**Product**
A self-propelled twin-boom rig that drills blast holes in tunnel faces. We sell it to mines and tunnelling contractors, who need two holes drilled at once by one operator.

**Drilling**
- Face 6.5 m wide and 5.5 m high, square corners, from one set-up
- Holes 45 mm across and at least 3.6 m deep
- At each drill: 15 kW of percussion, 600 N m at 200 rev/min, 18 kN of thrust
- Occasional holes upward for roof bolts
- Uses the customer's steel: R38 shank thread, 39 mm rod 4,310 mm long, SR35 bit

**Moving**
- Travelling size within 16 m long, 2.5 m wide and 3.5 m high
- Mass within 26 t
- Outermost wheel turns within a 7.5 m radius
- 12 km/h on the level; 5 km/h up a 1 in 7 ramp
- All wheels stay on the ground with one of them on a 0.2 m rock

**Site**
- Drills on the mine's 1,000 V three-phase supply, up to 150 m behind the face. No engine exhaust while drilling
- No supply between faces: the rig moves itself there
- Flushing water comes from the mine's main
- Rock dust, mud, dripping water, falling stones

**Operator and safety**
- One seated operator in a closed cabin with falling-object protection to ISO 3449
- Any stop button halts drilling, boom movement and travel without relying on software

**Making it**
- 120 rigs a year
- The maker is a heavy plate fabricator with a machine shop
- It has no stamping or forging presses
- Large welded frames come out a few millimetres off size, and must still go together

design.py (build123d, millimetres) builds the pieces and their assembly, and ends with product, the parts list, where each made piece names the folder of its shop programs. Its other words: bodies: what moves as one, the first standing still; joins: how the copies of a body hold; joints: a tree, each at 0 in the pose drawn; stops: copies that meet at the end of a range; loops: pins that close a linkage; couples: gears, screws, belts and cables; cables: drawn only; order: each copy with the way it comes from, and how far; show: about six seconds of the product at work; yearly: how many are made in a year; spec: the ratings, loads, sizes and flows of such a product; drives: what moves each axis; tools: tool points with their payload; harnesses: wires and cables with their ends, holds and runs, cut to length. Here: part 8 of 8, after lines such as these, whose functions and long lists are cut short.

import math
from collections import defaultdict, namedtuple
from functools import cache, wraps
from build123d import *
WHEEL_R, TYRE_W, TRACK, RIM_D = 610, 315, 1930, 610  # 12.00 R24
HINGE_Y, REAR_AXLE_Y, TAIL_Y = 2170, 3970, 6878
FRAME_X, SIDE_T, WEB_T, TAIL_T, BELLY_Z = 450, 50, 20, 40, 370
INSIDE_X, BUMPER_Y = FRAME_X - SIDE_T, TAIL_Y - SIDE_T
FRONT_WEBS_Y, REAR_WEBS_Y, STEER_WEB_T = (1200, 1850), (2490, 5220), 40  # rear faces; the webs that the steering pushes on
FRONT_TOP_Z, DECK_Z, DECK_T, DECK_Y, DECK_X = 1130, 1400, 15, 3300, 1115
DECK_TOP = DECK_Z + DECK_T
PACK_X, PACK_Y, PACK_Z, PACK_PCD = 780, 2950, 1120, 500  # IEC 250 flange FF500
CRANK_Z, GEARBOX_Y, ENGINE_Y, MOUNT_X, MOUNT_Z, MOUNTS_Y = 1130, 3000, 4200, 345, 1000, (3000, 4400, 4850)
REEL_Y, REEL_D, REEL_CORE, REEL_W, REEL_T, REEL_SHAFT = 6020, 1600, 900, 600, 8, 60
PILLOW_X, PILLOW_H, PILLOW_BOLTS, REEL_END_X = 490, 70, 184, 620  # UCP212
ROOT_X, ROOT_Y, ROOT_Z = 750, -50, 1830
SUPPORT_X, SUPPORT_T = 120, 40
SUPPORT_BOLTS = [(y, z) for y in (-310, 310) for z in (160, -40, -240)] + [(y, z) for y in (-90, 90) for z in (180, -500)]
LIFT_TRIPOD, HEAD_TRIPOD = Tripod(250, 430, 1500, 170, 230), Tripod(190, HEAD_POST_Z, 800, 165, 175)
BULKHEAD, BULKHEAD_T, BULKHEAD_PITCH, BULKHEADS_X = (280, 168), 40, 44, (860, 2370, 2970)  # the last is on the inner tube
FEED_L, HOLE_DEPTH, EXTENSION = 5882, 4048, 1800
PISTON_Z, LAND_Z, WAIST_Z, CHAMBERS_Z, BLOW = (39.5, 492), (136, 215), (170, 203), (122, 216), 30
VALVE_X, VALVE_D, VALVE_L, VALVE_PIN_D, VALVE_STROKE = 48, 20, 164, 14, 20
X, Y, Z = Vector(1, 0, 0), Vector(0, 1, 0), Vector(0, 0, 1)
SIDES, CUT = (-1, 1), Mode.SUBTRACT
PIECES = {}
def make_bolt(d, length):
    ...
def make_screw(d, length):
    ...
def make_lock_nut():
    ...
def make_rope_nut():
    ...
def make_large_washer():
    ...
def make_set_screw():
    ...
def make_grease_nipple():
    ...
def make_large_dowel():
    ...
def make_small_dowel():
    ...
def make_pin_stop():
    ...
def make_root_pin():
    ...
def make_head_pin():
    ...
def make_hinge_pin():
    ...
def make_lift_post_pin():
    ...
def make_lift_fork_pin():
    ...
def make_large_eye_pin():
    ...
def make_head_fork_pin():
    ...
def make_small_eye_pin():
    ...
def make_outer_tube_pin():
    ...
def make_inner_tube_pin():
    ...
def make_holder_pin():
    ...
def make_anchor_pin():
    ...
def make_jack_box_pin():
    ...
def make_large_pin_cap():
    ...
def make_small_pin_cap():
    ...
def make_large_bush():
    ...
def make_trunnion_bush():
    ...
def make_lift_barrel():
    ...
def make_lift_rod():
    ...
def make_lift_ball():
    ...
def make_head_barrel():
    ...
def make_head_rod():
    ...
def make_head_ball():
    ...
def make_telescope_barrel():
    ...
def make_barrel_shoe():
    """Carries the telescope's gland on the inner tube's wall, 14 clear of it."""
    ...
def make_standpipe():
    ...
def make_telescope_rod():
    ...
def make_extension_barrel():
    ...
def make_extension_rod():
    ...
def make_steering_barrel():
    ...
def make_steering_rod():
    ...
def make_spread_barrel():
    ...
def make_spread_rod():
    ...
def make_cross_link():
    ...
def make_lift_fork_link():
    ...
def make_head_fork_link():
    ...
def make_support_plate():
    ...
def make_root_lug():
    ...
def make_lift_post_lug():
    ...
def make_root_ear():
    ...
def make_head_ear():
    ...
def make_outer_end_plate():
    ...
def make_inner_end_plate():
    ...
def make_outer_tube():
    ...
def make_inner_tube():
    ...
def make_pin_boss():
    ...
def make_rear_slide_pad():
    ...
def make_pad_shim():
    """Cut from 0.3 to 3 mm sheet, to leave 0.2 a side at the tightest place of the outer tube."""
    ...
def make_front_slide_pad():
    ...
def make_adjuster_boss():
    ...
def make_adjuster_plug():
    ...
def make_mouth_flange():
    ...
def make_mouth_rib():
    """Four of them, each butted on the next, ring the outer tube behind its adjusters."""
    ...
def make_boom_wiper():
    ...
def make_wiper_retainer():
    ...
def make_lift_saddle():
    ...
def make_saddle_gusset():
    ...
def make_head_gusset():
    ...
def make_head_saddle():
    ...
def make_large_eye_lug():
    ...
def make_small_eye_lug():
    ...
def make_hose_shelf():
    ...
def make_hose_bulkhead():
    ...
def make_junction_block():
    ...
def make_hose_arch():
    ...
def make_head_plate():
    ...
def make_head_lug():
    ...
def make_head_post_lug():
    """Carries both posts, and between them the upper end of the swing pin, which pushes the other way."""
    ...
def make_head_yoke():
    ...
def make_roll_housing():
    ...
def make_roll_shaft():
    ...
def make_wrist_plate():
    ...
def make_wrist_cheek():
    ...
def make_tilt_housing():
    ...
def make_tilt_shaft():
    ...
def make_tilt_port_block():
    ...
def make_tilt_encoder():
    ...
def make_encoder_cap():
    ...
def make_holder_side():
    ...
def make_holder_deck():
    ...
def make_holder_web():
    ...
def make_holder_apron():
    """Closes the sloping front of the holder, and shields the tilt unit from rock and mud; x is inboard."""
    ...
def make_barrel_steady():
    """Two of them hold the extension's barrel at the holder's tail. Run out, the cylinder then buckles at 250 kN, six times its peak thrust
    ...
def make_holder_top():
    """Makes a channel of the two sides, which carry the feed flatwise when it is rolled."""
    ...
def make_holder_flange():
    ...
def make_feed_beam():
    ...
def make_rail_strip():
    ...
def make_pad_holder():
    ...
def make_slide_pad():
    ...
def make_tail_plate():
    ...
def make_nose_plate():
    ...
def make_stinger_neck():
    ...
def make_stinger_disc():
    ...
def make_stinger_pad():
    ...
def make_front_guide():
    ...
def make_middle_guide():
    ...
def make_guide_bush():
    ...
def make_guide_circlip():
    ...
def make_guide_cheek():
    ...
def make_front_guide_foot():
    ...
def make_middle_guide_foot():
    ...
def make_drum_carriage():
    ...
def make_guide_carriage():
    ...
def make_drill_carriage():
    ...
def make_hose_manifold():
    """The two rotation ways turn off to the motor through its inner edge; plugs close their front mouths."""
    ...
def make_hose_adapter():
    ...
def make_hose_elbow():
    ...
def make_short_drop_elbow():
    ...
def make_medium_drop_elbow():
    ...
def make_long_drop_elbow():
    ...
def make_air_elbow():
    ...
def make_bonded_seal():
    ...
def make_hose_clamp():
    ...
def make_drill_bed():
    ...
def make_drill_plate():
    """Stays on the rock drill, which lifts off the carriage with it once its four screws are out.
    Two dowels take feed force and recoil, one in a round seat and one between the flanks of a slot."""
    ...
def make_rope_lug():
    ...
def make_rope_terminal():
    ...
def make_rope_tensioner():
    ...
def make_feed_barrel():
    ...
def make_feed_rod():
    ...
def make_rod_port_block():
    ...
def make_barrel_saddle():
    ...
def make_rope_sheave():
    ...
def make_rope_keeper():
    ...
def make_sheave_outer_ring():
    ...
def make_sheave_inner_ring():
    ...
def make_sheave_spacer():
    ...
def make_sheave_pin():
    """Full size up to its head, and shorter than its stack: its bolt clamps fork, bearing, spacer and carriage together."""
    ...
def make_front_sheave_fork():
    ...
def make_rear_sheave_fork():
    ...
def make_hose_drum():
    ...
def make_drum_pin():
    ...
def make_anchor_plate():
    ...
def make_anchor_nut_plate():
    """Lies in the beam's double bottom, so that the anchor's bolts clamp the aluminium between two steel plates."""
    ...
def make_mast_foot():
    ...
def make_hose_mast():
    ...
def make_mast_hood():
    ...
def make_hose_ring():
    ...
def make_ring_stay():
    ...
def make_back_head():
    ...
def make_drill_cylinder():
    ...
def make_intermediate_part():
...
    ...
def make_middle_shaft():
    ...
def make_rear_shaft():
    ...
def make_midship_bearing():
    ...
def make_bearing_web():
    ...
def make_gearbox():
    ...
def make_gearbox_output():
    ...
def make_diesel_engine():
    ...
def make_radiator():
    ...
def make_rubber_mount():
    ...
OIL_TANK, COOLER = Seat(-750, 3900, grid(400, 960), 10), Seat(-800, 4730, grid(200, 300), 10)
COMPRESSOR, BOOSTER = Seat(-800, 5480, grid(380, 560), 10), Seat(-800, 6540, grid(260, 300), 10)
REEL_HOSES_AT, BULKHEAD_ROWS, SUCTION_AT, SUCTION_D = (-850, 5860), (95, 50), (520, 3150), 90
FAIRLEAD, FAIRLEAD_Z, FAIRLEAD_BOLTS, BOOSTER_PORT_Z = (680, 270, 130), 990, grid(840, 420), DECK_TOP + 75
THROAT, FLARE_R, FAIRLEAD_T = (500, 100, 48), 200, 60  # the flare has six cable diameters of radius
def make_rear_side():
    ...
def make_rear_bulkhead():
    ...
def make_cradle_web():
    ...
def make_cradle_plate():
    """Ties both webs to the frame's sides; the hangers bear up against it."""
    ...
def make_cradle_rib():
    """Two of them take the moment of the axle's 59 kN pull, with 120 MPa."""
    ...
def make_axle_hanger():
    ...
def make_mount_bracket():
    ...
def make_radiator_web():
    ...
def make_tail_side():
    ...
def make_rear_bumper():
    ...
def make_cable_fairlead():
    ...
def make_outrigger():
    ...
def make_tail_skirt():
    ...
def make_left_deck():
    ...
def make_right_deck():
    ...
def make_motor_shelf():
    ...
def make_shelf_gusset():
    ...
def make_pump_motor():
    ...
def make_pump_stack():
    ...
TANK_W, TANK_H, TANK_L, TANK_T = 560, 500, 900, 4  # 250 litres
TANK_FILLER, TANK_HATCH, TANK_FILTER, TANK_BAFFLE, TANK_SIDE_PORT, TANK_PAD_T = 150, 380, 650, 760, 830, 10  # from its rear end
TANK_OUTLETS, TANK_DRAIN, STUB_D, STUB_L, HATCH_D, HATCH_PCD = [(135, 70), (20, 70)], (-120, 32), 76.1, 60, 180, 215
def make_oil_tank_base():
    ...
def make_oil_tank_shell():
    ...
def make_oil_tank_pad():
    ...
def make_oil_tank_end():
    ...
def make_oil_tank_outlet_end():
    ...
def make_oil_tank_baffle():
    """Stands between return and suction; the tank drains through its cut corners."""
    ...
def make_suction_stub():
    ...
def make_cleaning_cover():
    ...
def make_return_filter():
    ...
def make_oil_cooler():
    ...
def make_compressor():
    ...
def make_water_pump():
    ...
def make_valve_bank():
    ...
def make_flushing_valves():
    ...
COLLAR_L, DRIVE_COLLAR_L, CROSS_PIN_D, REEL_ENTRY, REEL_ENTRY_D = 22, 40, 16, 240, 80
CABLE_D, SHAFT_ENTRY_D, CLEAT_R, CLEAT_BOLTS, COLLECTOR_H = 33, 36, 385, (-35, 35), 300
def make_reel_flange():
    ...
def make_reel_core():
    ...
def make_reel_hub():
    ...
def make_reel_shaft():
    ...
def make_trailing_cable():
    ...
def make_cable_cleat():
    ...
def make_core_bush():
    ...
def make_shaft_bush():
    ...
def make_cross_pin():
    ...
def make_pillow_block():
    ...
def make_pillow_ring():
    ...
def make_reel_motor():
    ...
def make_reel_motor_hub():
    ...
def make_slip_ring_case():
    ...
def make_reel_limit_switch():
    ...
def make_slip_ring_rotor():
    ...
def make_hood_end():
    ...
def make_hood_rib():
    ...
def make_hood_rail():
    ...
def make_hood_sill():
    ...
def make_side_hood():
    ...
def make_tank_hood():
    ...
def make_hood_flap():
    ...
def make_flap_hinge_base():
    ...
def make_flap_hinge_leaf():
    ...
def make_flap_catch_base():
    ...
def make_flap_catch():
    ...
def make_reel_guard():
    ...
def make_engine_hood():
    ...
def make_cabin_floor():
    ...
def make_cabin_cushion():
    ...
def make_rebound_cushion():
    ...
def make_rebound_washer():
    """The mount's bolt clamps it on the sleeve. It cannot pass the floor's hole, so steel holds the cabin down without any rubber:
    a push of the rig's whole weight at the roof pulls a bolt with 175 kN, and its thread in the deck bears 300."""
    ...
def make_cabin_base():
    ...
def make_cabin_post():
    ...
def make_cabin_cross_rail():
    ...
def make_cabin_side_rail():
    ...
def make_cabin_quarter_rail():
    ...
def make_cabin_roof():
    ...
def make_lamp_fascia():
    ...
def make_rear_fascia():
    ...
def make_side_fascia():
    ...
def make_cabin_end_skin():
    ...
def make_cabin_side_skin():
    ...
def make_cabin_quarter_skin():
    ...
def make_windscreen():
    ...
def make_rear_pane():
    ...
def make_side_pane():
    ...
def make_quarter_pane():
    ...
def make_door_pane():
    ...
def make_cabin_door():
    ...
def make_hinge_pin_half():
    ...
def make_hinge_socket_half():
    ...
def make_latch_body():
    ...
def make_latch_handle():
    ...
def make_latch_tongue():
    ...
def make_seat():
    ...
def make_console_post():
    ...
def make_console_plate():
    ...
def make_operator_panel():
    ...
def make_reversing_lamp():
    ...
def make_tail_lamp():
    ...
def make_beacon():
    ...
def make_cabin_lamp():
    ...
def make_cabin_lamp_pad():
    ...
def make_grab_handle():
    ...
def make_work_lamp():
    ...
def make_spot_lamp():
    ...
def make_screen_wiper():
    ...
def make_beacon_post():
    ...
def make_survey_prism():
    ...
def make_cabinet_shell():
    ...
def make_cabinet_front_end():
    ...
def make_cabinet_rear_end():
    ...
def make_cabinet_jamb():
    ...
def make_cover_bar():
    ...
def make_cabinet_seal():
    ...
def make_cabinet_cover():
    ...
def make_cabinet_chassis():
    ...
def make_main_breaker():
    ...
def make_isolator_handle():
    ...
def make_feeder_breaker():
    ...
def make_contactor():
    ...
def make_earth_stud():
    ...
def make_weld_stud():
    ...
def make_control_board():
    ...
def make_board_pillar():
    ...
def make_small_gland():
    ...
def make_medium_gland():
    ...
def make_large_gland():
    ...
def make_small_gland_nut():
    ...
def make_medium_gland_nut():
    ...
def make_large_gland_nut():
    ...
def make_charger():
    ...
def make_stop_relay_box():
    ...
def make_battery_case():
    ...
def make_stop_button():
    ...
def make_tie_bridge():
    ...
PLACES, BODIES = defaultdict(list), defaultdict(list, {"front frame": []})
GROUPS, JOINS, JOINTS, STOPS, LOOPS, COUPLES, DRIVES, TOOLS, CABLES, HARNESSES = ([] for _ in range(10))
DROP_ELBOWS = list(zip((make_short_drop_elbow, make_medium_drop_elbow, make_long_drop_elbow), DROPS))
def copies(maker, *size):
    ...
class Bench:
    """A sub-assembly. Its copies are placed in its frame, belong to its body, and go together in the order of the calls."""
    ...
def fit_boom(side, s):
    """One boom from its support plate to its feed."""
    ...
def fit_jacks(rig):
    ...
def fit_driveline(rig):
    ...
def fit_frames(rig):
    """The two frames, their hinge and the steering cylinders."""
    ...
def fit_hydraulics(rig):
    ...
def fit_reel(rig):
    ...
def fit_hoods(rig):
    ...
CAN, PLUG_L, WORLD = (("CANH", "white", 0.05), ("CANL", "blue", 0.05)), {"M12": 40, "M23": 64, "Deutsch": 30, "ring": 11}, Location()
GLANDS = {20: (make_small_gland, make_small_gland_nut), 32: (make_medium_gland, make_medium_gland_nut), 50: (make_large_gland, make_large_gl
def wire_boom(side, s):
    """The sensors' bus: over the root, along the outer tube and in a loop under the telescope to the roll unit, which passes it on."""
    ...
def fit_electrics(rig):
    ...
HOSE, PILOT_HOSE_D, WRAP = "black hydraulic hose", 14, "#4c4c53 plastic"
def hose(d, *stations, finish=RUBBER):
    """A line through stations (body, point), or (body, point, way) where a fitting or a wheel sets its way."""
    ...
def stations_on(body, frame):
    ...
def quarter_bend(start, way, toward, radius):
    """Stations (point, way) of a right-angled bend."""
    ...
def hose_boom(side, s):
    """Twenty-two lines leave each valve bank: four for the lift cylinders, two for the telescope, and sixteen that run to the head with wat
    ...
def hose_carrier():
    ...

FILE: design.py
def supply_lines():
    """The long lines of the carrier: oil, water, air, fuel, brakes and exhaust."""
    front, rear = stations_on("front frame", WORLD), stations_on("rear frame", WORLD)
    tank_front, cooler_z, bank_z = OIL_TANK.y - TANK_L / 2 - TANK_T, DECK_TOP + 130, VALVE_SHELF_Z + 108

    def past_hinge(s, lane, tier):
        """From a valve bank along the frame under the cabin, into a hanging loop beside the hinge that is long enough for full lock."""
        x, z = s * (FRAME_X + 50 + 45 * lane), 1050 + 45 * tier
        return [front((x + s * (140 + 135 * tier), VALVE_AT[1] + 70, bank_z), Y), front((x + s * (100 + 60 * tier), 622 + 45 * tier, 1720), -Z),
                front((x, 560 + 45 * tier, 1230), -Z), front((x, GUARD_Y + 20, z), Y), front((x, 1720, z), Y),
                front((x, 1910 + 45 * tier, 780), -Z), front((x, HINGE_Y - 20, 360 + 45 * tier), Y), rear((x + s * 20, 2560, 665 + 50 * tier + 30 * lane), Y)]

    def through_bulkhead(s, lane):
        return [*past_hinge(s, lane, 0), rear((s * (FRAME_X + BULKHEAD_ROWS[0]), REAR_BULKHEAD[0], REAR_BULKHEAD[1] + BULKHEAD_PITCH * (lane - 2)), Y)]

    def through_deck(lane):
        x, y = DECK_HOSES_AT[0] + 45 * (lane - 1), DECK_HOSES_AT[1]
        return [*through_bulkhead(-1, lane), rear((x - 80, 3660, 860), Z), rear((x - 40, 3970, 1180), Y), rear((x, y, DECK_Z), Z)]

    def through_side(lane):
        y, z = ENGINE_HOSES_AT[0] + 20 - 40 * lane, ENGINE_HOSES_AT[1]
        return [*through_bulkhead(1, lane), rear((660 - 40 * lane, y - 90, 860), Z), rear((FRAME_X + 20, y, z), -X), rear((INSIDE_X - 20, y, z), -X)]

    # Oil: from the tank to the three pumps, from these to the valve banks, and back through cooler and filter
    outlets = [Vector(OIL_TANK.x + x, tank_front - STUB_L, DECK_TOP + OIL_TANK.foot + z) for x, z in TANK_OUTLETS]
    crossings = [[rear((-550, DECK_Y - 10, outlets[0].Z), -Y)], [rear((-560, 3240, 1610), X), rear((360, 3230, 1610), X)]]
    for s, outlet, crossing in zip(SIDES, outlets, crossings):
        hose(SUCTION_D, rear(outlet, -Y), *crossing, *[rear((s * SUCTION_AT[0], SUCTION_AT[1], z), -Z) for z in (1330, 1050)],
             rear((s * 530, 3020, 860)), rear((s * (PACK_X - 115), PACK_Y, 820), X * s))
    hose(38, rear((OIL_TANK.x + (TANK_W + TANK_T) / 2 + TANK_BOSS_H, OIL_TANK.y + TANK_L / 2 - TANK_SIDE_PORT, outlet.Z), X), rear((-110, 3520, 1340), X))
    hose(25, *through_side(1), rear((170, ENGINE_HOSES_AT[0] - 20, CRANK_Z), -X))
    for s in SIDES:
        hose(32, *past_hinge(s, 2, 1), rear((s * PACK_X, PACK_Y - 115, 800), Y))
        hose(32, *past_hinge(s, 1, 1), rear((s * PACK_X, PACK_Y - 90, 670), Y))
        hose(25, *past_hinge(s, 0, 1), rear((s * (FRAME_X + BULKHEAD_ROWS[1]), *REAR_BULKHEAD), Y))  # one line for each bundle of rear services
    hose(38, *(front((s * (VALVE_AT[0] - 270), VALVE_AT[1] - 20, bank_z), X) for s in SIDES))
    hose(38, *through_deck(0), rear((COOLER.x + 80, COOLER.y - 180, cooler_z), -X))
    hose(38, rear((COOLER.x, COOLER.y + 180, cooler_z + 80), Z), rear((OIL_TANK.x - 80, 4300, 1990), -Y),
         rear((OIL_TANK.x, OIL_TANK.y + TANK_L / 2 - TANK_FILTER + 60, 1990), -Y))

    # Water: from the mine's main through booster and cooler to the flushing valves. Air: from the compressor to the same
    intake = Vector(BOOSTER.x, TAIL_Y, BOOSTER_PORT_Z)
    hose(50, rear((BOOSTER.x, BOOSTER.y + 190, BOOSTER_PORT_Z), Y), *[rear(*station) for station in quarter_bend(intake, Y, -Z, 250)],
         rear((BOOSTER.x, TAIL_Y + 250, 560), -Z))
    hose(38, rear((BOOSTER.x, BOOSTER.y - 190, BOOSTER_PORT_Z), -Y), rear((-1000, 5800, 1520), -Y), rear((-1000, 5250, 1560), -Y),
         rear((COOLER.x, COOLER.y + 300, cooler_z), -Y))
    inlets = [Vector(FLUSHING_AT) + Vector(-x, FLUSHING_BLOCK[1] / 2, FLUSHING_PORTS_Z) for x in FLUSHING_OUTLETS.values()]
    water, air = ([front(inlet, Y), front(inlet + Vector(-270, 270, -170)), *through_deck(lane)[2:]] for lane, inlet in enumerate(inlets, 1))
    hose(32, *water, rear((-680, DECK_HOSES_AT[1] - 20, cooler_z + 220), -X), rear((COOLER.x, COOLER.y - 260, cooler_z + 95), -Z))
    hose(25, *air, rear((-560, 4750, 1560), Y), rear((-560, 5250, 1560), Y), rear((COMPRESSOR.x + 140, COMPRESSOR.y - 100, 1560), -X))

    # Oil to the motors of compressor and booster, and to the two axles' brakes; one line for each pair
    spare = [rear((s * (FRAME_X + BULKHEAD_ROWS[1]), REAR_BULKHEAD[0], REAR_BULKHEAD[1] + 2 * BULKHEAD_PITCH), Y) for s in SIDES]
    hose(20, spare[0], rear((-500, 3560, 950), Z), rear((-520, 3970, 1260), Y), rear((DECK_HOSES_AT[0], DECK_HOSES_AT[1] + 50, DECK_Z), Z),
         rear((-620, 5090, 1790), Y), rear((COMPRESSOR.x + 65, COMPRESSOR.y + 150, DECK_TOP + 380), -X))
    hose(20, rear((COMPRESSOR.x, COMPRESSOR.y + 240, DECK_TOP + 380), Y), rear((BOOSTER.x, BOOSTER.y - 60, DECK_TOP + 530), Y))
    hose(PILOT_HOSE_D, spare[1], rear((620, 3750, 840)), ("rear axle", (680, REAR_AXLE_Y, WHEEL_R + 165), -Z))
    hose(PILOT_HOSE_D, front((1000, VALVE_AT[1] + 70, bank_z), Y), front((960, 600, 1640), -Z), front((700, 450, 900)), front((680, 165, WHEEL_R), -Y))

    # The engine's coolant to and from the radiator, and its charge air to and from the cooler beside it
    core = REAR_WEBS_Y[1] - WEB_T - 150
    hose(50, rear((0, ENGINE_Y + 660, 1720), Z), rear((0, core, 1800), Y))
    hose(50, rear((-120, core, 1050), -Y), rear((-120, ENGINE_Y + 760, 1050), -Y))
    for s in SIDES:
        hose(65, rear((s * 140, ENGINE_Y + 600, 1580), X * s), rear((s * 240, ENGINE_Y + 730, 1630), Y), rear((s * 260, core, 1680), Y))

    # Fuel, the lagged exhaust, and the trailing cable's two ends
    for x, up, y in (FUEL_PORTS["outlet"], FUEL_PORTS["return"]):
        mouth = Vector(FRAME_X + FUEL_TANK / 2 + x, FUEL_TANK_Y[1] - y, FUEL_TANK_Z + up * (FUEL_TANK / 2 + TANK_BOSS_H))
        rise = [front(mouth + Vector(0, 70, -70), Y), front(mouth + Vector(0, 140, 40), Z)] * (up < 0)
        hose(PILOT_HOSE_D, front(mouth, Z * up), *rise, *[(body, p + Vector(5, 0, 5) * up, way) for body, p, way in through_side(0)[4:]],
             rear((310, 3950, 1180 + 10 * up), Y), rear((200, ENGINE_Y + 300, 1180 + 20 * up), -X))
    hose(80, rear((-250, ENGINE_Y + 680, 1790), Y), rear((-330, 5060, 1920), Y), rear((-365, 5200, 1920), Y), rear((-360, 5300, 1750), -Z),
         rear((-360, 5300, 480), -Z), finish="steel")
    throat = Vector(0, TAIL_Y + FAIRLEAD_T - FLARE_R, FAIRLEAD_Z - (THROAT[1] - CABLE_D) / 2)
    hose(CABLE_D, rear((0, REEL_Y, DECK_TOP + PILLOW_H - REEL_CORE / 2 - 149), Y), *[rear(*station) for station in quarter_bend(throat, Y, -Z, 2 * FLARE_R)])
    on_reel = stations_on("reel", Pos(REEL_ENTRY, REEL_Y, DECK_TOP + PILLOW_H))
    hose(CABLE_D, *[on_reel(Y * (d / 2), -Y) for d in (REEL_CORE, REEL_SHAFT)])


RIG = Bench("rig", "front frame")
fit_frames(RIG)
fit_jacks(RIG)
fit_driveline(RIG)
fit_hydraulics(RIG)
fit_reel(RIG)
fit_electrics(RIG)
hose_carrier()
supply_lines()
fit_hoods(RIG)
for hand, sign in (("left", -1), ("right", 1)):
    RIG.take(fit_boom(hand, sign), [-Y * 60, Z * 1000])
    for across, up in SUPPORT_BOLTS:
        way_out = [-Y * 680, -Z * 1200] if up < -LIFT_TRIPOD.base_z else [X * (across / 10), Z * 1500]
        RIG.bolts(24, 80, [(sign * ROOT_X + across, ROOT_Y + SUPPORT_X, ROOT_Z + up)], -Y, then=way_out)
    wire_boom(hand, sign)
    hose_boom(hand, sign)


def both(**moves):
    return {f"{side} {name.replace('_', ' ')}": value for side in ("left", "right") for name, value in moves.items()}


SHOW = [
    {"move": {"left swing": 22, "left head swing": -22, "left lift": 16, "left head tilt": -6, "left feed tilt": -4,
              "right swing": 14, "right head swing": -14, "right lift": 40, "right head tilt": -30, "right feed tilt": -4}, "seconds": 1.5},
    {"move": {**both(telescope=1200, extension=700), "left roll": -25, "right roll": 25}, "seconds": 1.5},
    {"move": both(feed=HOLE_DEPTH / 2, rotation=-2880, impact=-BLOW, valve=-VALVE_STROKE), "seconds": 2.5, "steady": True},
    {"move": both(feed=0, rotation=-3600, impact=0), "seconds": 1},
]

if __name__ == "__main__":
    assembly = Compound(children=[
        *copies(make_lock_nut),  # Lock nut
        *copies(make_rope_nut),  # Rope nut
        *copies(make_large_washer),  # Large washer
        *copies(make_set_screw),  # Set screw
        *copies(make_grease_nipple),  # Grease nipple
        *copies(make_large_dowel),  # Large dowel
        *copies(make_small_dowel),  # Small dowel
        *copies(make_pin_stop),  # Pin stop
        *copies(make_root_pin),  # Root pin
        *copies(make_head_pin),  # Head pin
        *copies(make_hinge_pin),  # Hinge pin
        *copies(make_lift_post_pin),  # Lift post pin
        *copies(make_lift_fork_pin),  # Lift fork pin
        *copies(make_large_eye_pin),  # Large eye pin
        *copies(make_head_fork_pin),  # Head fork pin
        *copies(make_small_eye_pin),  # Small eye pin
        *copies(make_outer_tube_pin),  # Outer tube pin
        *copies(make_inner_tube_pin),  # Inner tube pin
        *copies(make_holder_pin),  # Holder pin
        *copies(make_anchor_pin),  # Anchor pin
        *copies(make_jack_box_pin),  # Jack box pin
        *copies(make_large_pin_cap),  # Large pin cap
        *copies(make_small_pin_cap),  # Small pin cap
        *copies(make_large_bush),  # Large bush
        *copies(make_trunnion_bush),  # Trunnion bush
        *copies(make_lift_barrel),  # Lift barrel
        *copies(make_lift_rod),  # Lift rod
        *copies(make_lift_ball),  # Lift ball
        *copies(make_head_barrel),  # Head barrel
        *copies(make_head_rod),  # Head rod
        *copies(make_head_ball),  # Head ball
        *copies(make_telescope_barrel),  # Telescope barrel
        *copies(make_barrel_shoe),  # Barrel shoe
        *copies(make_standpipe),  # Standpipe
        *copies(make_telescope_rod),  # Telescope rod
        *copies(make_extension_barrel),  # Extension barrel
        *copies(make_extension_rod),  # Extension rod
        *copies(make_steering_barrel),  # Steering barrel
        *copies(make_steering_rod),  # Steering rod
        *copies(make_spread_barrel),  # Spread barrel
        *copies(make_spread_rod),  # Spread rod
        *copies(make_cross_link),  # Cross link
        *copies(make_lift_fork_link),  # Lift fork link
        *copies(make_head_fork_link),  # Head fork link
        *copies(make_support_plate),  # Support plate
        *copies(make_root_lug),  # Root lug
        *copies(make_lift_post_lug),  # Lift post lug
        *copies(make_root_ear),  # Root ear
        *copies(make_head_ear),  # Head ear
        *copies(make_outer_end_plate),  # Outer end plate
        *copies(make_inner_end_plate),  # Inner end plate
        *copies(make_outer_tube),  # Outer tube
        *copies(make_inner_tube),  # Inner tube
        *copies(make_pin_boss),  # Pin boss
        *copies(make_rear_slide_pad),  # Rear slide pad
        *copies(make_pad_shim),  # Pad shim
        *copies(make_front_slide_pad),  # Front slide pad
        *copies(make_adjuster_boss),  # Adjuster boss
        *copies(make_adjuster_plug),  # Adjuster plug
        *copies(make_mouth_flange),  # Mouth flange
        *copies(make_mouth_rib),  # Mouth rib
        *copies(make_boom_wiper),  # Boom wiper
        *copies(make_wiper_retainer),  # Wiper retainer
        *copies(make_lift_saddle),  # Lift saddle
        *copies(make_saddle_gusset),  # Saddle gusset
        *copies(make_head_gusset),  # Head gusset
        *copies(make_head_saddle),  # Head saddle
        *copies(make_large_eye_lug),  # Large eye lug
        *copies(make_small_eye_lug),  # Small eye lug
        *copies(make_hose_shelf),  # Hose shelf
        *copies(make_hose_bulkhead),  # Hose bulkhead
        *copies(make_junction_block),  # Junction block
        *copies(make_hose_arch),  # Hose arch
        *copies(make_head_plate),  # Head plate
        *copies(make_head_lug),  # Head lug
        *copies(make_head_post_lug),  # Head post lug
        *copies(make_head_yoke),  # Head yoke
        *copies(make_roll_housing),  # Roll housing
        *copies(make_roll_shaft),  # Roll shaft
        *copies(make_wrist_plate),  # Wrist plate
        *copies(make_wrist_cheek),  # Wrist cheek
        *copies(make_tilt_housing),  # Tilt housing
        *copies(make_tilt_shaft),  # Tilt shaft
        *copies(make_tilt_port_block),  # Tilt port block
        *copies(make_tilt_encoder),  # Tilt encoder
        *copies(make_encoder_cap),  # Encoder cap
        *copies(make_holder_side),  # Holder side
        *copies(make_holder_deck),  # Holder deck
        *copies(make_holder_web),  # Holder web
        *copies(make_holder_apron),  # Holder apron
        *copies(make_barrel_steady),  # Barrel steady
        *copies(make_holder_top),  # Holder top
        *copies(make_holder_flange),  # Holder flange
        *copies(make_feed_beam),  # Feed beam
        *copies(make_rail_strip),  # Rail strip
        *copies(make_pad_holder),  # Pad holder
        *copies(make_slide_pad),  # Slide pad
        *copies(make_tail_plate),  # Tail plate
        *copies(make_nose_plate),  # Nose plate
        *copies(make_stinger_neck),  # Stinger neck
        *copies(make_stinger_disc),  # Stinger disc
        *copies(make_stinger_pad),  # Stinger pad
        *copies(make_front_guide),  # Front guide
        *copies(make_middle_guide),  # Middle guide
        *copies(make_guide_bush),  # Guide bush
        *copies(make_guide_circlip),  # Guide circlip
        *copies(make_guide_cheek),  # Guide cheek
        *copies(make_front_guide_foot),  # Front guide foot
        *copies(make_middle_guide_foot),  # Middle guide foot
        *copies(make_drum_carriage),  # Drum carriage
        *copies(make_guide_carriage),  # Guide carriage
        *copies(make_drill_carriage),  # Drill carriage
        *copies(make_hose_manifold),  # Hose manifold
        *copies(make_hose_adapter),  # Hose adapter
        *copies(make_hose_elbow),  # Hose elbow
        *copies(make_short_drop_elbow),  # Short drop elbow
        *copies(make_medium_drop_elbow),  # Medium drop elbow
        *copies(make_long_drop_elbow),  # Long drop elbow
        *copies(make_air_elbow),  # Air elbow
        *copies(make_bonded_seal),  # Bonded seal
        *copies(make_hose_clamp),  # Hose clamp
        *copies(make_drill_bed),  # Drill bed
        *copies(make_drill_plate),  # Drill plate
        *copies(make_rope_lug),  # Rope lug
        *copies(make_rope_terminal),  # Rope terminal
        *copies(make_rope_tensioner),  # Rope tensioner
        *copies(make_feed_barrel),  # Feed barrel
        *copies(make_feed_rod),  # Feed rod
        *copies(make_rod_port_block),  # Rod port block
        *copies(make_barrel_saddle),  # Barrel saddle
        *copies(make_rope_sheave),  # Rope sheave
        *copies(make_rope_keeper),  # Rope keeper
        *copies(make_sheave_outer_ring),  # Sheave outer ring
        *copies(make_sheave_inner_ring),  # Sheave inner ring
        *copies(make_sheave_spacer),  # Sheave spacer
        *copies(make_sheave_pin),  # Sheave pin
        *copies(make_front_sheave_fork),  # Front sheave fork
        *copies(make_rear_sheave_fork),  # Rear sheave fork
        *copies(make_hose_drum),  # Hose drum
        *copies(make_drum_pin),  # Drum pin
        *copies(make_anchor_plate),  # Anchor plate
        *copies(make_anchor_nut_plate),  # Anchor nut plate
        *copies(make_mast_foot),  # Mast foot
        *copies(make_hose_mast),  # Hose mast
        *copies(make_mast_hood),  # Mast hood
        *copies(make_hose_ring),  # Hose ring
        *copies(make_ring_stay),  # Ring stay
        *copies(make_back_head),  # Back head
        *copies(make_drill_cylinder),  # Drill cylinder
        *copies(make_intermediate_part),  # Intermediate part
        *copies(make_front_piston_guide),  # Front piston guide
        *copies(make_rear_piston_guide),  # Rear piston guide
        *copies(make_impact_piston),  # Impact piston
        *copies(make_valve_plunger),  # Valve plunger
        *copies(make_valve_pin),  # Valve pin
        *copies(make_damper_piston),  # Damper piston
        *copies(make_chuck_bushing),  # Chuck bushing
        *copies(make_cup_seal),  # Cup seal
        *copies(make_tail_seal),  # Tail seal
        *copies(make_guide_o_ring),  # Guide o ring
        *copies(make_damper_o_ring),  # Damper o ring
        *copies(make_valve_o_ring),  # Valve o ring
        *copies(make_gallery_o_ring),  # Gallery o ring
        *copies(make_port_plug),  # Port plug
        *copies(make_gallery_plug),  # Gallery plug
        *copies(make_pilot_plug),  # Pilot plug
        *copies(make_gear_housing),  # Gear housing
        *copies(make_gear_cover),  # Gear cover
        *copies(make_bearing_shim),  # Bearing shim
        *copies(make_needle_bearing),  # Needle bearing
        *copies(make_chuck_gear),  # Chuck gear
        *copies(make_chuck_driver),  # Chuck driver
        *copies(make_chuck_seal),  # Chuck seal
        *copies(make_pinion),  # Pinion
        *copies(make_drive_shaft),  # Drive shaft
        *copies(make_side_bolt),  # Side bolt
        *copies(make_bearing_cup),  # Bearing cup
        *copies(make_bearing_cone),  # Bearing cone
        *copies(make_front_head),  # Front head
        *copies(make_stop_ring),  # Stop ring
        *copies(make_flushing_head),  # Flushing head
        *copies(make_shank_guide),  # Shank guide
        *copies(make_rotation_motor),  # Rotation motor
        *copies(make_rotation_rotor),  # Rotation rotor
        *copies(make_accumulator),  # Accumulator
        *copies(make_shank_adapter),  # Shank adapter
        *copies(make_coupling_sleeve),  # Coupling sleeve
        *copies(make_drill_steel),  # Drill steel
        *copies(make_drill_bit),  # Drill bit
        *copies(make_front_side),  # Front side
        *copies(make_belly_guard),  # Belly guard
        *copies(make_bumper),  # Bumper
        *copies(make_type_plate),  # Type plate
        *copies(make_nose_cover),  # Nose cover
        *copies(make_middle_web),  # Middle web
        *copies(make_front_hinge_web),  # Front hinge web
        *copies(make_rear_hinge_web),  # Rear hinge web
        *copies(make_hinge_tongue),  # Hinge tongue
        *copies(make_hinge_fork),  # Hinge fork
        *copies(make_steering_lug),  # Steering lug
        *copies(make_axle_pad),  # Axle pad
        *copies(make_boom_wall),  # Boom wall
        *copies(make_middle_wall_beam),  # Middle wall beam
        *copies(make_outer_wall_beam),  # Outer wall beam
        *copies(make_wall_beam_end),  # Wall beam end
        *copies(make_valve_shelf),  # Valve shelf
        *copies(make_cabin_deck),  # Cabin deck
        *copies(make_splash_guard),  # Splash guard
        *copies(make_step_cheek),  # Step cheek
        *copies(make_step_tread),  # Step tread
        *copies(make_fuel_tank),  # Fuel tank
        *copies(make_fuel_tank_end),  # Fuel tank end
        *copies(make_tank_boss),  # Tank boss
        *copies(make_drain_plug),  # Drain plug
        *copies(make_filler_cap),  # Filler cap
        *copies(make_jack_box),  # Jack box
        *copies(make_jack_box_chock),  # Jack box chock
        *copies(make_jack_beam),  # Jack beam
        *copies(make_jack_wear_strip),  # Jack wear strip
        *copies(make_jack_beam_pin),  # Jack beam pin
        *copies(make_jack_plate),  # Jack plate
        *copies(make_jack_barrel),  # Jack barrel
        *copies(make_jack_rod),  # Jack rod
        *copies(make_jack_foot),  # Jack foot
        *copies(make_front_axle),  # Front axle
        *copies(make_front_hub),  # Front hub
        *copies(make_front_axle_pinion),  # Front axle pinion
        *copies(make_rear_axle),  # Rear axle
        *copies(make_rear_hub),  # Rear hub
        *copies(make_rear_axle_pinion),  # Rear axle pinion
        *copies(make_rim),  # Rim
        *copies(make_tyre),  # Tyre
        *copies(make_front_shaft),  # Front shaft
        *copies(make_middle_shaft),  # Middle shaft
        *copies(make_rear_shaft),  # Rear shaft
        *copies(make_midship_bearing),  # Midship bearing
        *copies(make_bearing_web),  # Bearing web
        *copies(make_gearbox),  # Gearbox
        *copies(make_gearbox_output),  # Gearbox output
        *copies(make_diesel_engine),  # Diesel engine
        *copies(make_radiator),  # Radiator
        *copies(make_rubber_mount),  # Rubber mount
        *copies(make_rear_side),  # Rear side
        *copies(make_rear_bulkhead),  # Rear bulkhead
        *copies(make_cradle_web),  # Cradle web
        *copies(make_cradle_plate),  # Cradle plate
        *copies(make_cradle_rib),  # Cradle rib
        *copies(make_axle_hanger),  # Axle hanger
        *copies(make_mount_bracket),  # Mount bracket
        *copies(make_radiator_web),  # Radiator web
        *copies(make_tail_side),  # Tail side
        *copies(make_rear_bumper),  # Rear bumper
        *copies(make_cable_fairlead),  # Cable fairlead
        *copies(make_outrigger),  # Outrigger
        *copies(make_tail_skirt),  # Tail skirt
        *copies(make_left_deck),  # Left deck
        *copies(make_right_deck),  # Right deck
        *copies(make_motor_shelf),  # Motor shelf
        *copies(make_shelf_gusset),  # Shelf gusset
        *copies(make_pump_motor),  # Pump motor
        *copies(make_pump_stack),  # Pump stack
        *copies(make_oil_tank_base),  # Oil tank base
        *copies(make_oil_tank_shell),  # Oil tank shell
        *copies(make_oil_tank_pad),  # Oil tank pad
        *copies(make_oil_tank_end),  # Oil tank end
        *copies(make_oil_tank_outlet_end),  # Oil tank outlet end
        *copies(make_oil_tank_baffle),  # Oil tank baffle
        *copies(make_suction_stub),  # Suction stub
        *copies(make_cleaning_cover),  # Cleaning cover
        *copies(make_return_filter),  # Return filter
        *copies(make_oil_cooler),  # Oil cooler
        *copies(make_compressor),  # Compressor
        *copies(make_water_pump),  # Water pump
        *copies(make_valve_bank),  # Valve bank
        *copies(make_flushing_valves),  # Flushing valves
        *copies(make_reel_flange),  # Reel flange
        *copies(make_reel_core),  # Reel core
        *copies(make_reel_hub),  # Reel hub
        *copies(make_reel_shaft),  # Reel shaft
        *copies(make_trailing_cable),  # Trailing cable
        *copies(make_cable_cleat),  # Cable cleat
        *copies(make_core_bush),  # Core bush
        *copies(make_shaft_bush),  # Shaft bush
        *copies(make_cross_pin),  # Cross pin
        *copies(make_pillow_block),  # Pillow block
        *copies(make_pillow_ring),  # Pillow ring
        *copies(make_reel_motor),  # Reel motor
        *copies(make_reel_motor_hub),  # Reel motor hub
        *copies(make_slip_ring_case),  # Slip ring case
        *copies(make_reel_limit_switch),  # Reel limit switch
        *copies(make_slip_ring_rotor),  # Slip ring rotor
        *copies(make_hood_end),  # Hood end
        *copies(make_hood_rib),  # Hood rib
        *copies(make_hood_rail),  # Hood rail
        *copies(make_hood_sill),  # Hood sill
        *copies(make_side_hood),  # Side hood
        *copies(make_tank_hood),  # Tank hood
        *copies(make_hood_flap),  # Hood flap
        *copies(make_flap_hinge_base),  # Flap hinge base
        *copies(make_flap_hinge_leaf),  # Flap hinge leaf
        *copies(make_flap_catch_base),  # Flap catch base
        *copies(make_flap_catch),  # Flap catch
        *copies(make_reel_guard),  # Reel guard
        *copies(make_engine_hood),  # Engine hood
        *copies(make_cabin_floor),  # Cabin floor
        *copies(make_cabin_cushion),  # Cabin cushion
        *copies(make_rebound_cushion),  # Rebound cushion
        *copies(make_rebound_washer),  # Rebound washer
        *copies(make_cabin_base),  # Cabin base
        *copies(make_cabin_post),  # Cabin post
        *copies(make_cabin_cross_rail),  # Cabin cross rail
        *copies(make_cabin_side_rail),  # Cabin side rail
        *copies(make_cabin_quarter_rail),  # Cabin quarter rail

        *copies(make_cabin_roof),  # Cabin roof
        *copies(make_lamp_fascia),  # Lamp fascia
        *copies(make_rear_fascia),  # Rear fascia
        *copies(make_side_fascia),  # Side fascia
        *copies(make_cabin_end_skin),  # Cabin end skin
        *copies(make_cabin_side_skin),  # Cabin side skin
        *copies(make_cabin_quarter_skin),  # Cabin quarter skin
        *copies(make_windscreen),  # Windscreen
        *copies(make_rear_pane),  # Rear pane
        *copies(make_side_pane),  # Side pane
        *copies(make_quarter_pane),  # Quarter pane
        *copies(make_door_pane),  # Door pane
        *copies(make_cabin_door),  # Cabin door
        *copies(make_hinge_pin_half),  # Hinge pin half
        *copies(make_hinge_socket_half),  # Hinge socket half
        *copies(make_latch_body),  # Latch body
        *copies(make_latch_handle),  # Latch handle
        *copies(make_latch_tongue),  # Latch tongue
        *copies(make_seat),  # Seat
        *copies(make_console_post),  # Console post
        *copies(make_console_plate),  # Console plate
        *copies(make_operator_panel),  # Operator panel
        *copies(make_reversing_lamp),  # Reversing lamp
        *copies(make_tail_lamp),  # Tail lamp
        *copies(make_beacon),  # Beacon
        *copies(make_cabin_lamp),  # Cabin lamp
        *copies(make_cabin_lamp_pad),  # Cabin lamp pad
        *copies(make_grab_handle),  # Grab handle
        *copies(make_work_lamp),  # Work lamp
        *copies(make_spot_lamp),  # Spot lamp
        *copies(make_screen_wiper),  # Screen wiper
        *copies(make_beacon_post),  # Beacon post
        *copies(make_survey_prism),  # Survey prism
        *copies(make_cabinet_shell),  # Cabinet shell
        *copies(make_cabinet_front_end),  # Cabinet front end
        *copies(make_cabinet_rear_end),  # Cabinet rear end
        *copies(make_cabinet_jamb),  # Cabinet jamb
        *copies(make_cover_bar),  # Cover bar
        *copies(make_cabinet_seal),  # Cabinet seal
        *copies(make_cabinet_cover),  # Cabinet cover
        *copies(make_cabinet_chassis),  # Cabinet chassis
        *copies(make_main_breaker),  # Main breaker
        *copies(make_isolator_handle),  # Isolator handle
        *copies(make_feeder_breaker),  # Feeder breaker
        *copies(make_contactor),  # Contactor
        *copies(make_earth_stud),  # Earth stud
        *copies(make_weld_stud),  # Weld stud
        *copies(make_control_board),  # Control board
        *copies(make_board_pillar),  # Board pillar
        *copies(make_small_gland),  # Small gland
        *copies(make_medium_gland),  # Medium gland
        *copies(make_large_gland),  # Large gland
        *copies(make_small_gland_nut),  # Small gland nut
        *copies(make_medium_gland_nut),  # Medium gland nut
        *copies(make_large_gland_nut),  # Large gland nut
        *copies(make_charger),  # Charger
        *copies(make_stop_relay_box),  # Stop relay box
        *copies(make_battery_case),  # Battery case
        *copies(make_stop_button),  # Stop button
        *copies(make_tie_bridge),  # Tie bridge
        *copies(make_bolt, 8, 20),  # Bolt M8x20
        *copies(make_bolt, 10, 30),  # Bolt M10x30
        *copies(make_bolt, 10, 50),  # Bolt M10x50
        *copies(make_bolt, 12, 25),  # Bolt M12x25
        *copies(make_bolt, 12, 30),  # Bolt M12x30
        *copies(make_bolt, 12, 50),  # Bolt M12x50
        *copies(make_bolt, 16, 25),  # Bolt M16x25
        *copies(make_bolt, 16, 40),  # Bolt M16x40
        *copies(make_bolt, 16, 60),  # Bolt M16x60
        *copies(make_bolt, 20, 40),  # Bolt M20x40
        *copies(make_bolt, 20, 70),  # Bolt M20x70
        *copies(make_bolt, 24, 60),  # Bolt M24x60
        *copies(make_bolt, 24, 80),  # Bolt M24x80
        *copies(make_bolt, 24, 130),  # Bolt M24x130
        *copies(make_screw, 3, 8),  # Screw M3x8
        *copies(make_screw, 4, 12),  # Screw M4x12
        *copies(make_screw, 5, 10),  # Screw M5x10
        *copies(make_screw, 6, 10),  # Screw M6x10
        *copies(make_screw, 6, 30),  # Screw M6x30
        *copies(make_screw, 6, 65),  # Screw M6x65
        *copies(make_screw, 6, 100),  # Screw M6x100
        *copies(make_screw, 12, 40),  # Screw M12x40
        *copies(make_screw, 12, 60),  # Screw M12x60
        *copies(make_screw, 16, 50),  # Screw M16x50
        *copies(make_screw, 16, 60),  # Screw M16x60
        *copies(make_screw, 16, 70),  # Screw M16x70
        *copies(make_screw, 20, 40),  # Screw M20x40
    ])

product = {
    "name": "Twin-boom face drilling jumbo",
    "yearly": 120,
    "pieces": PIECES,
    "bodies": BODIES,
    "joins": JOINS,
    "joints": JOINTS,
    "stops": STOPS,
    "loops": LOOPS,
    "couples": COUPLES,
    "drives": DRIVES,
    "tools": TOOLS,
    "cables": CABLES,
    "harnesses": HARNESSES,
    "order": GROUPS + RIG.steps,
    "show": SHOW,
    "spec": {"grams": 23_000_000},
}
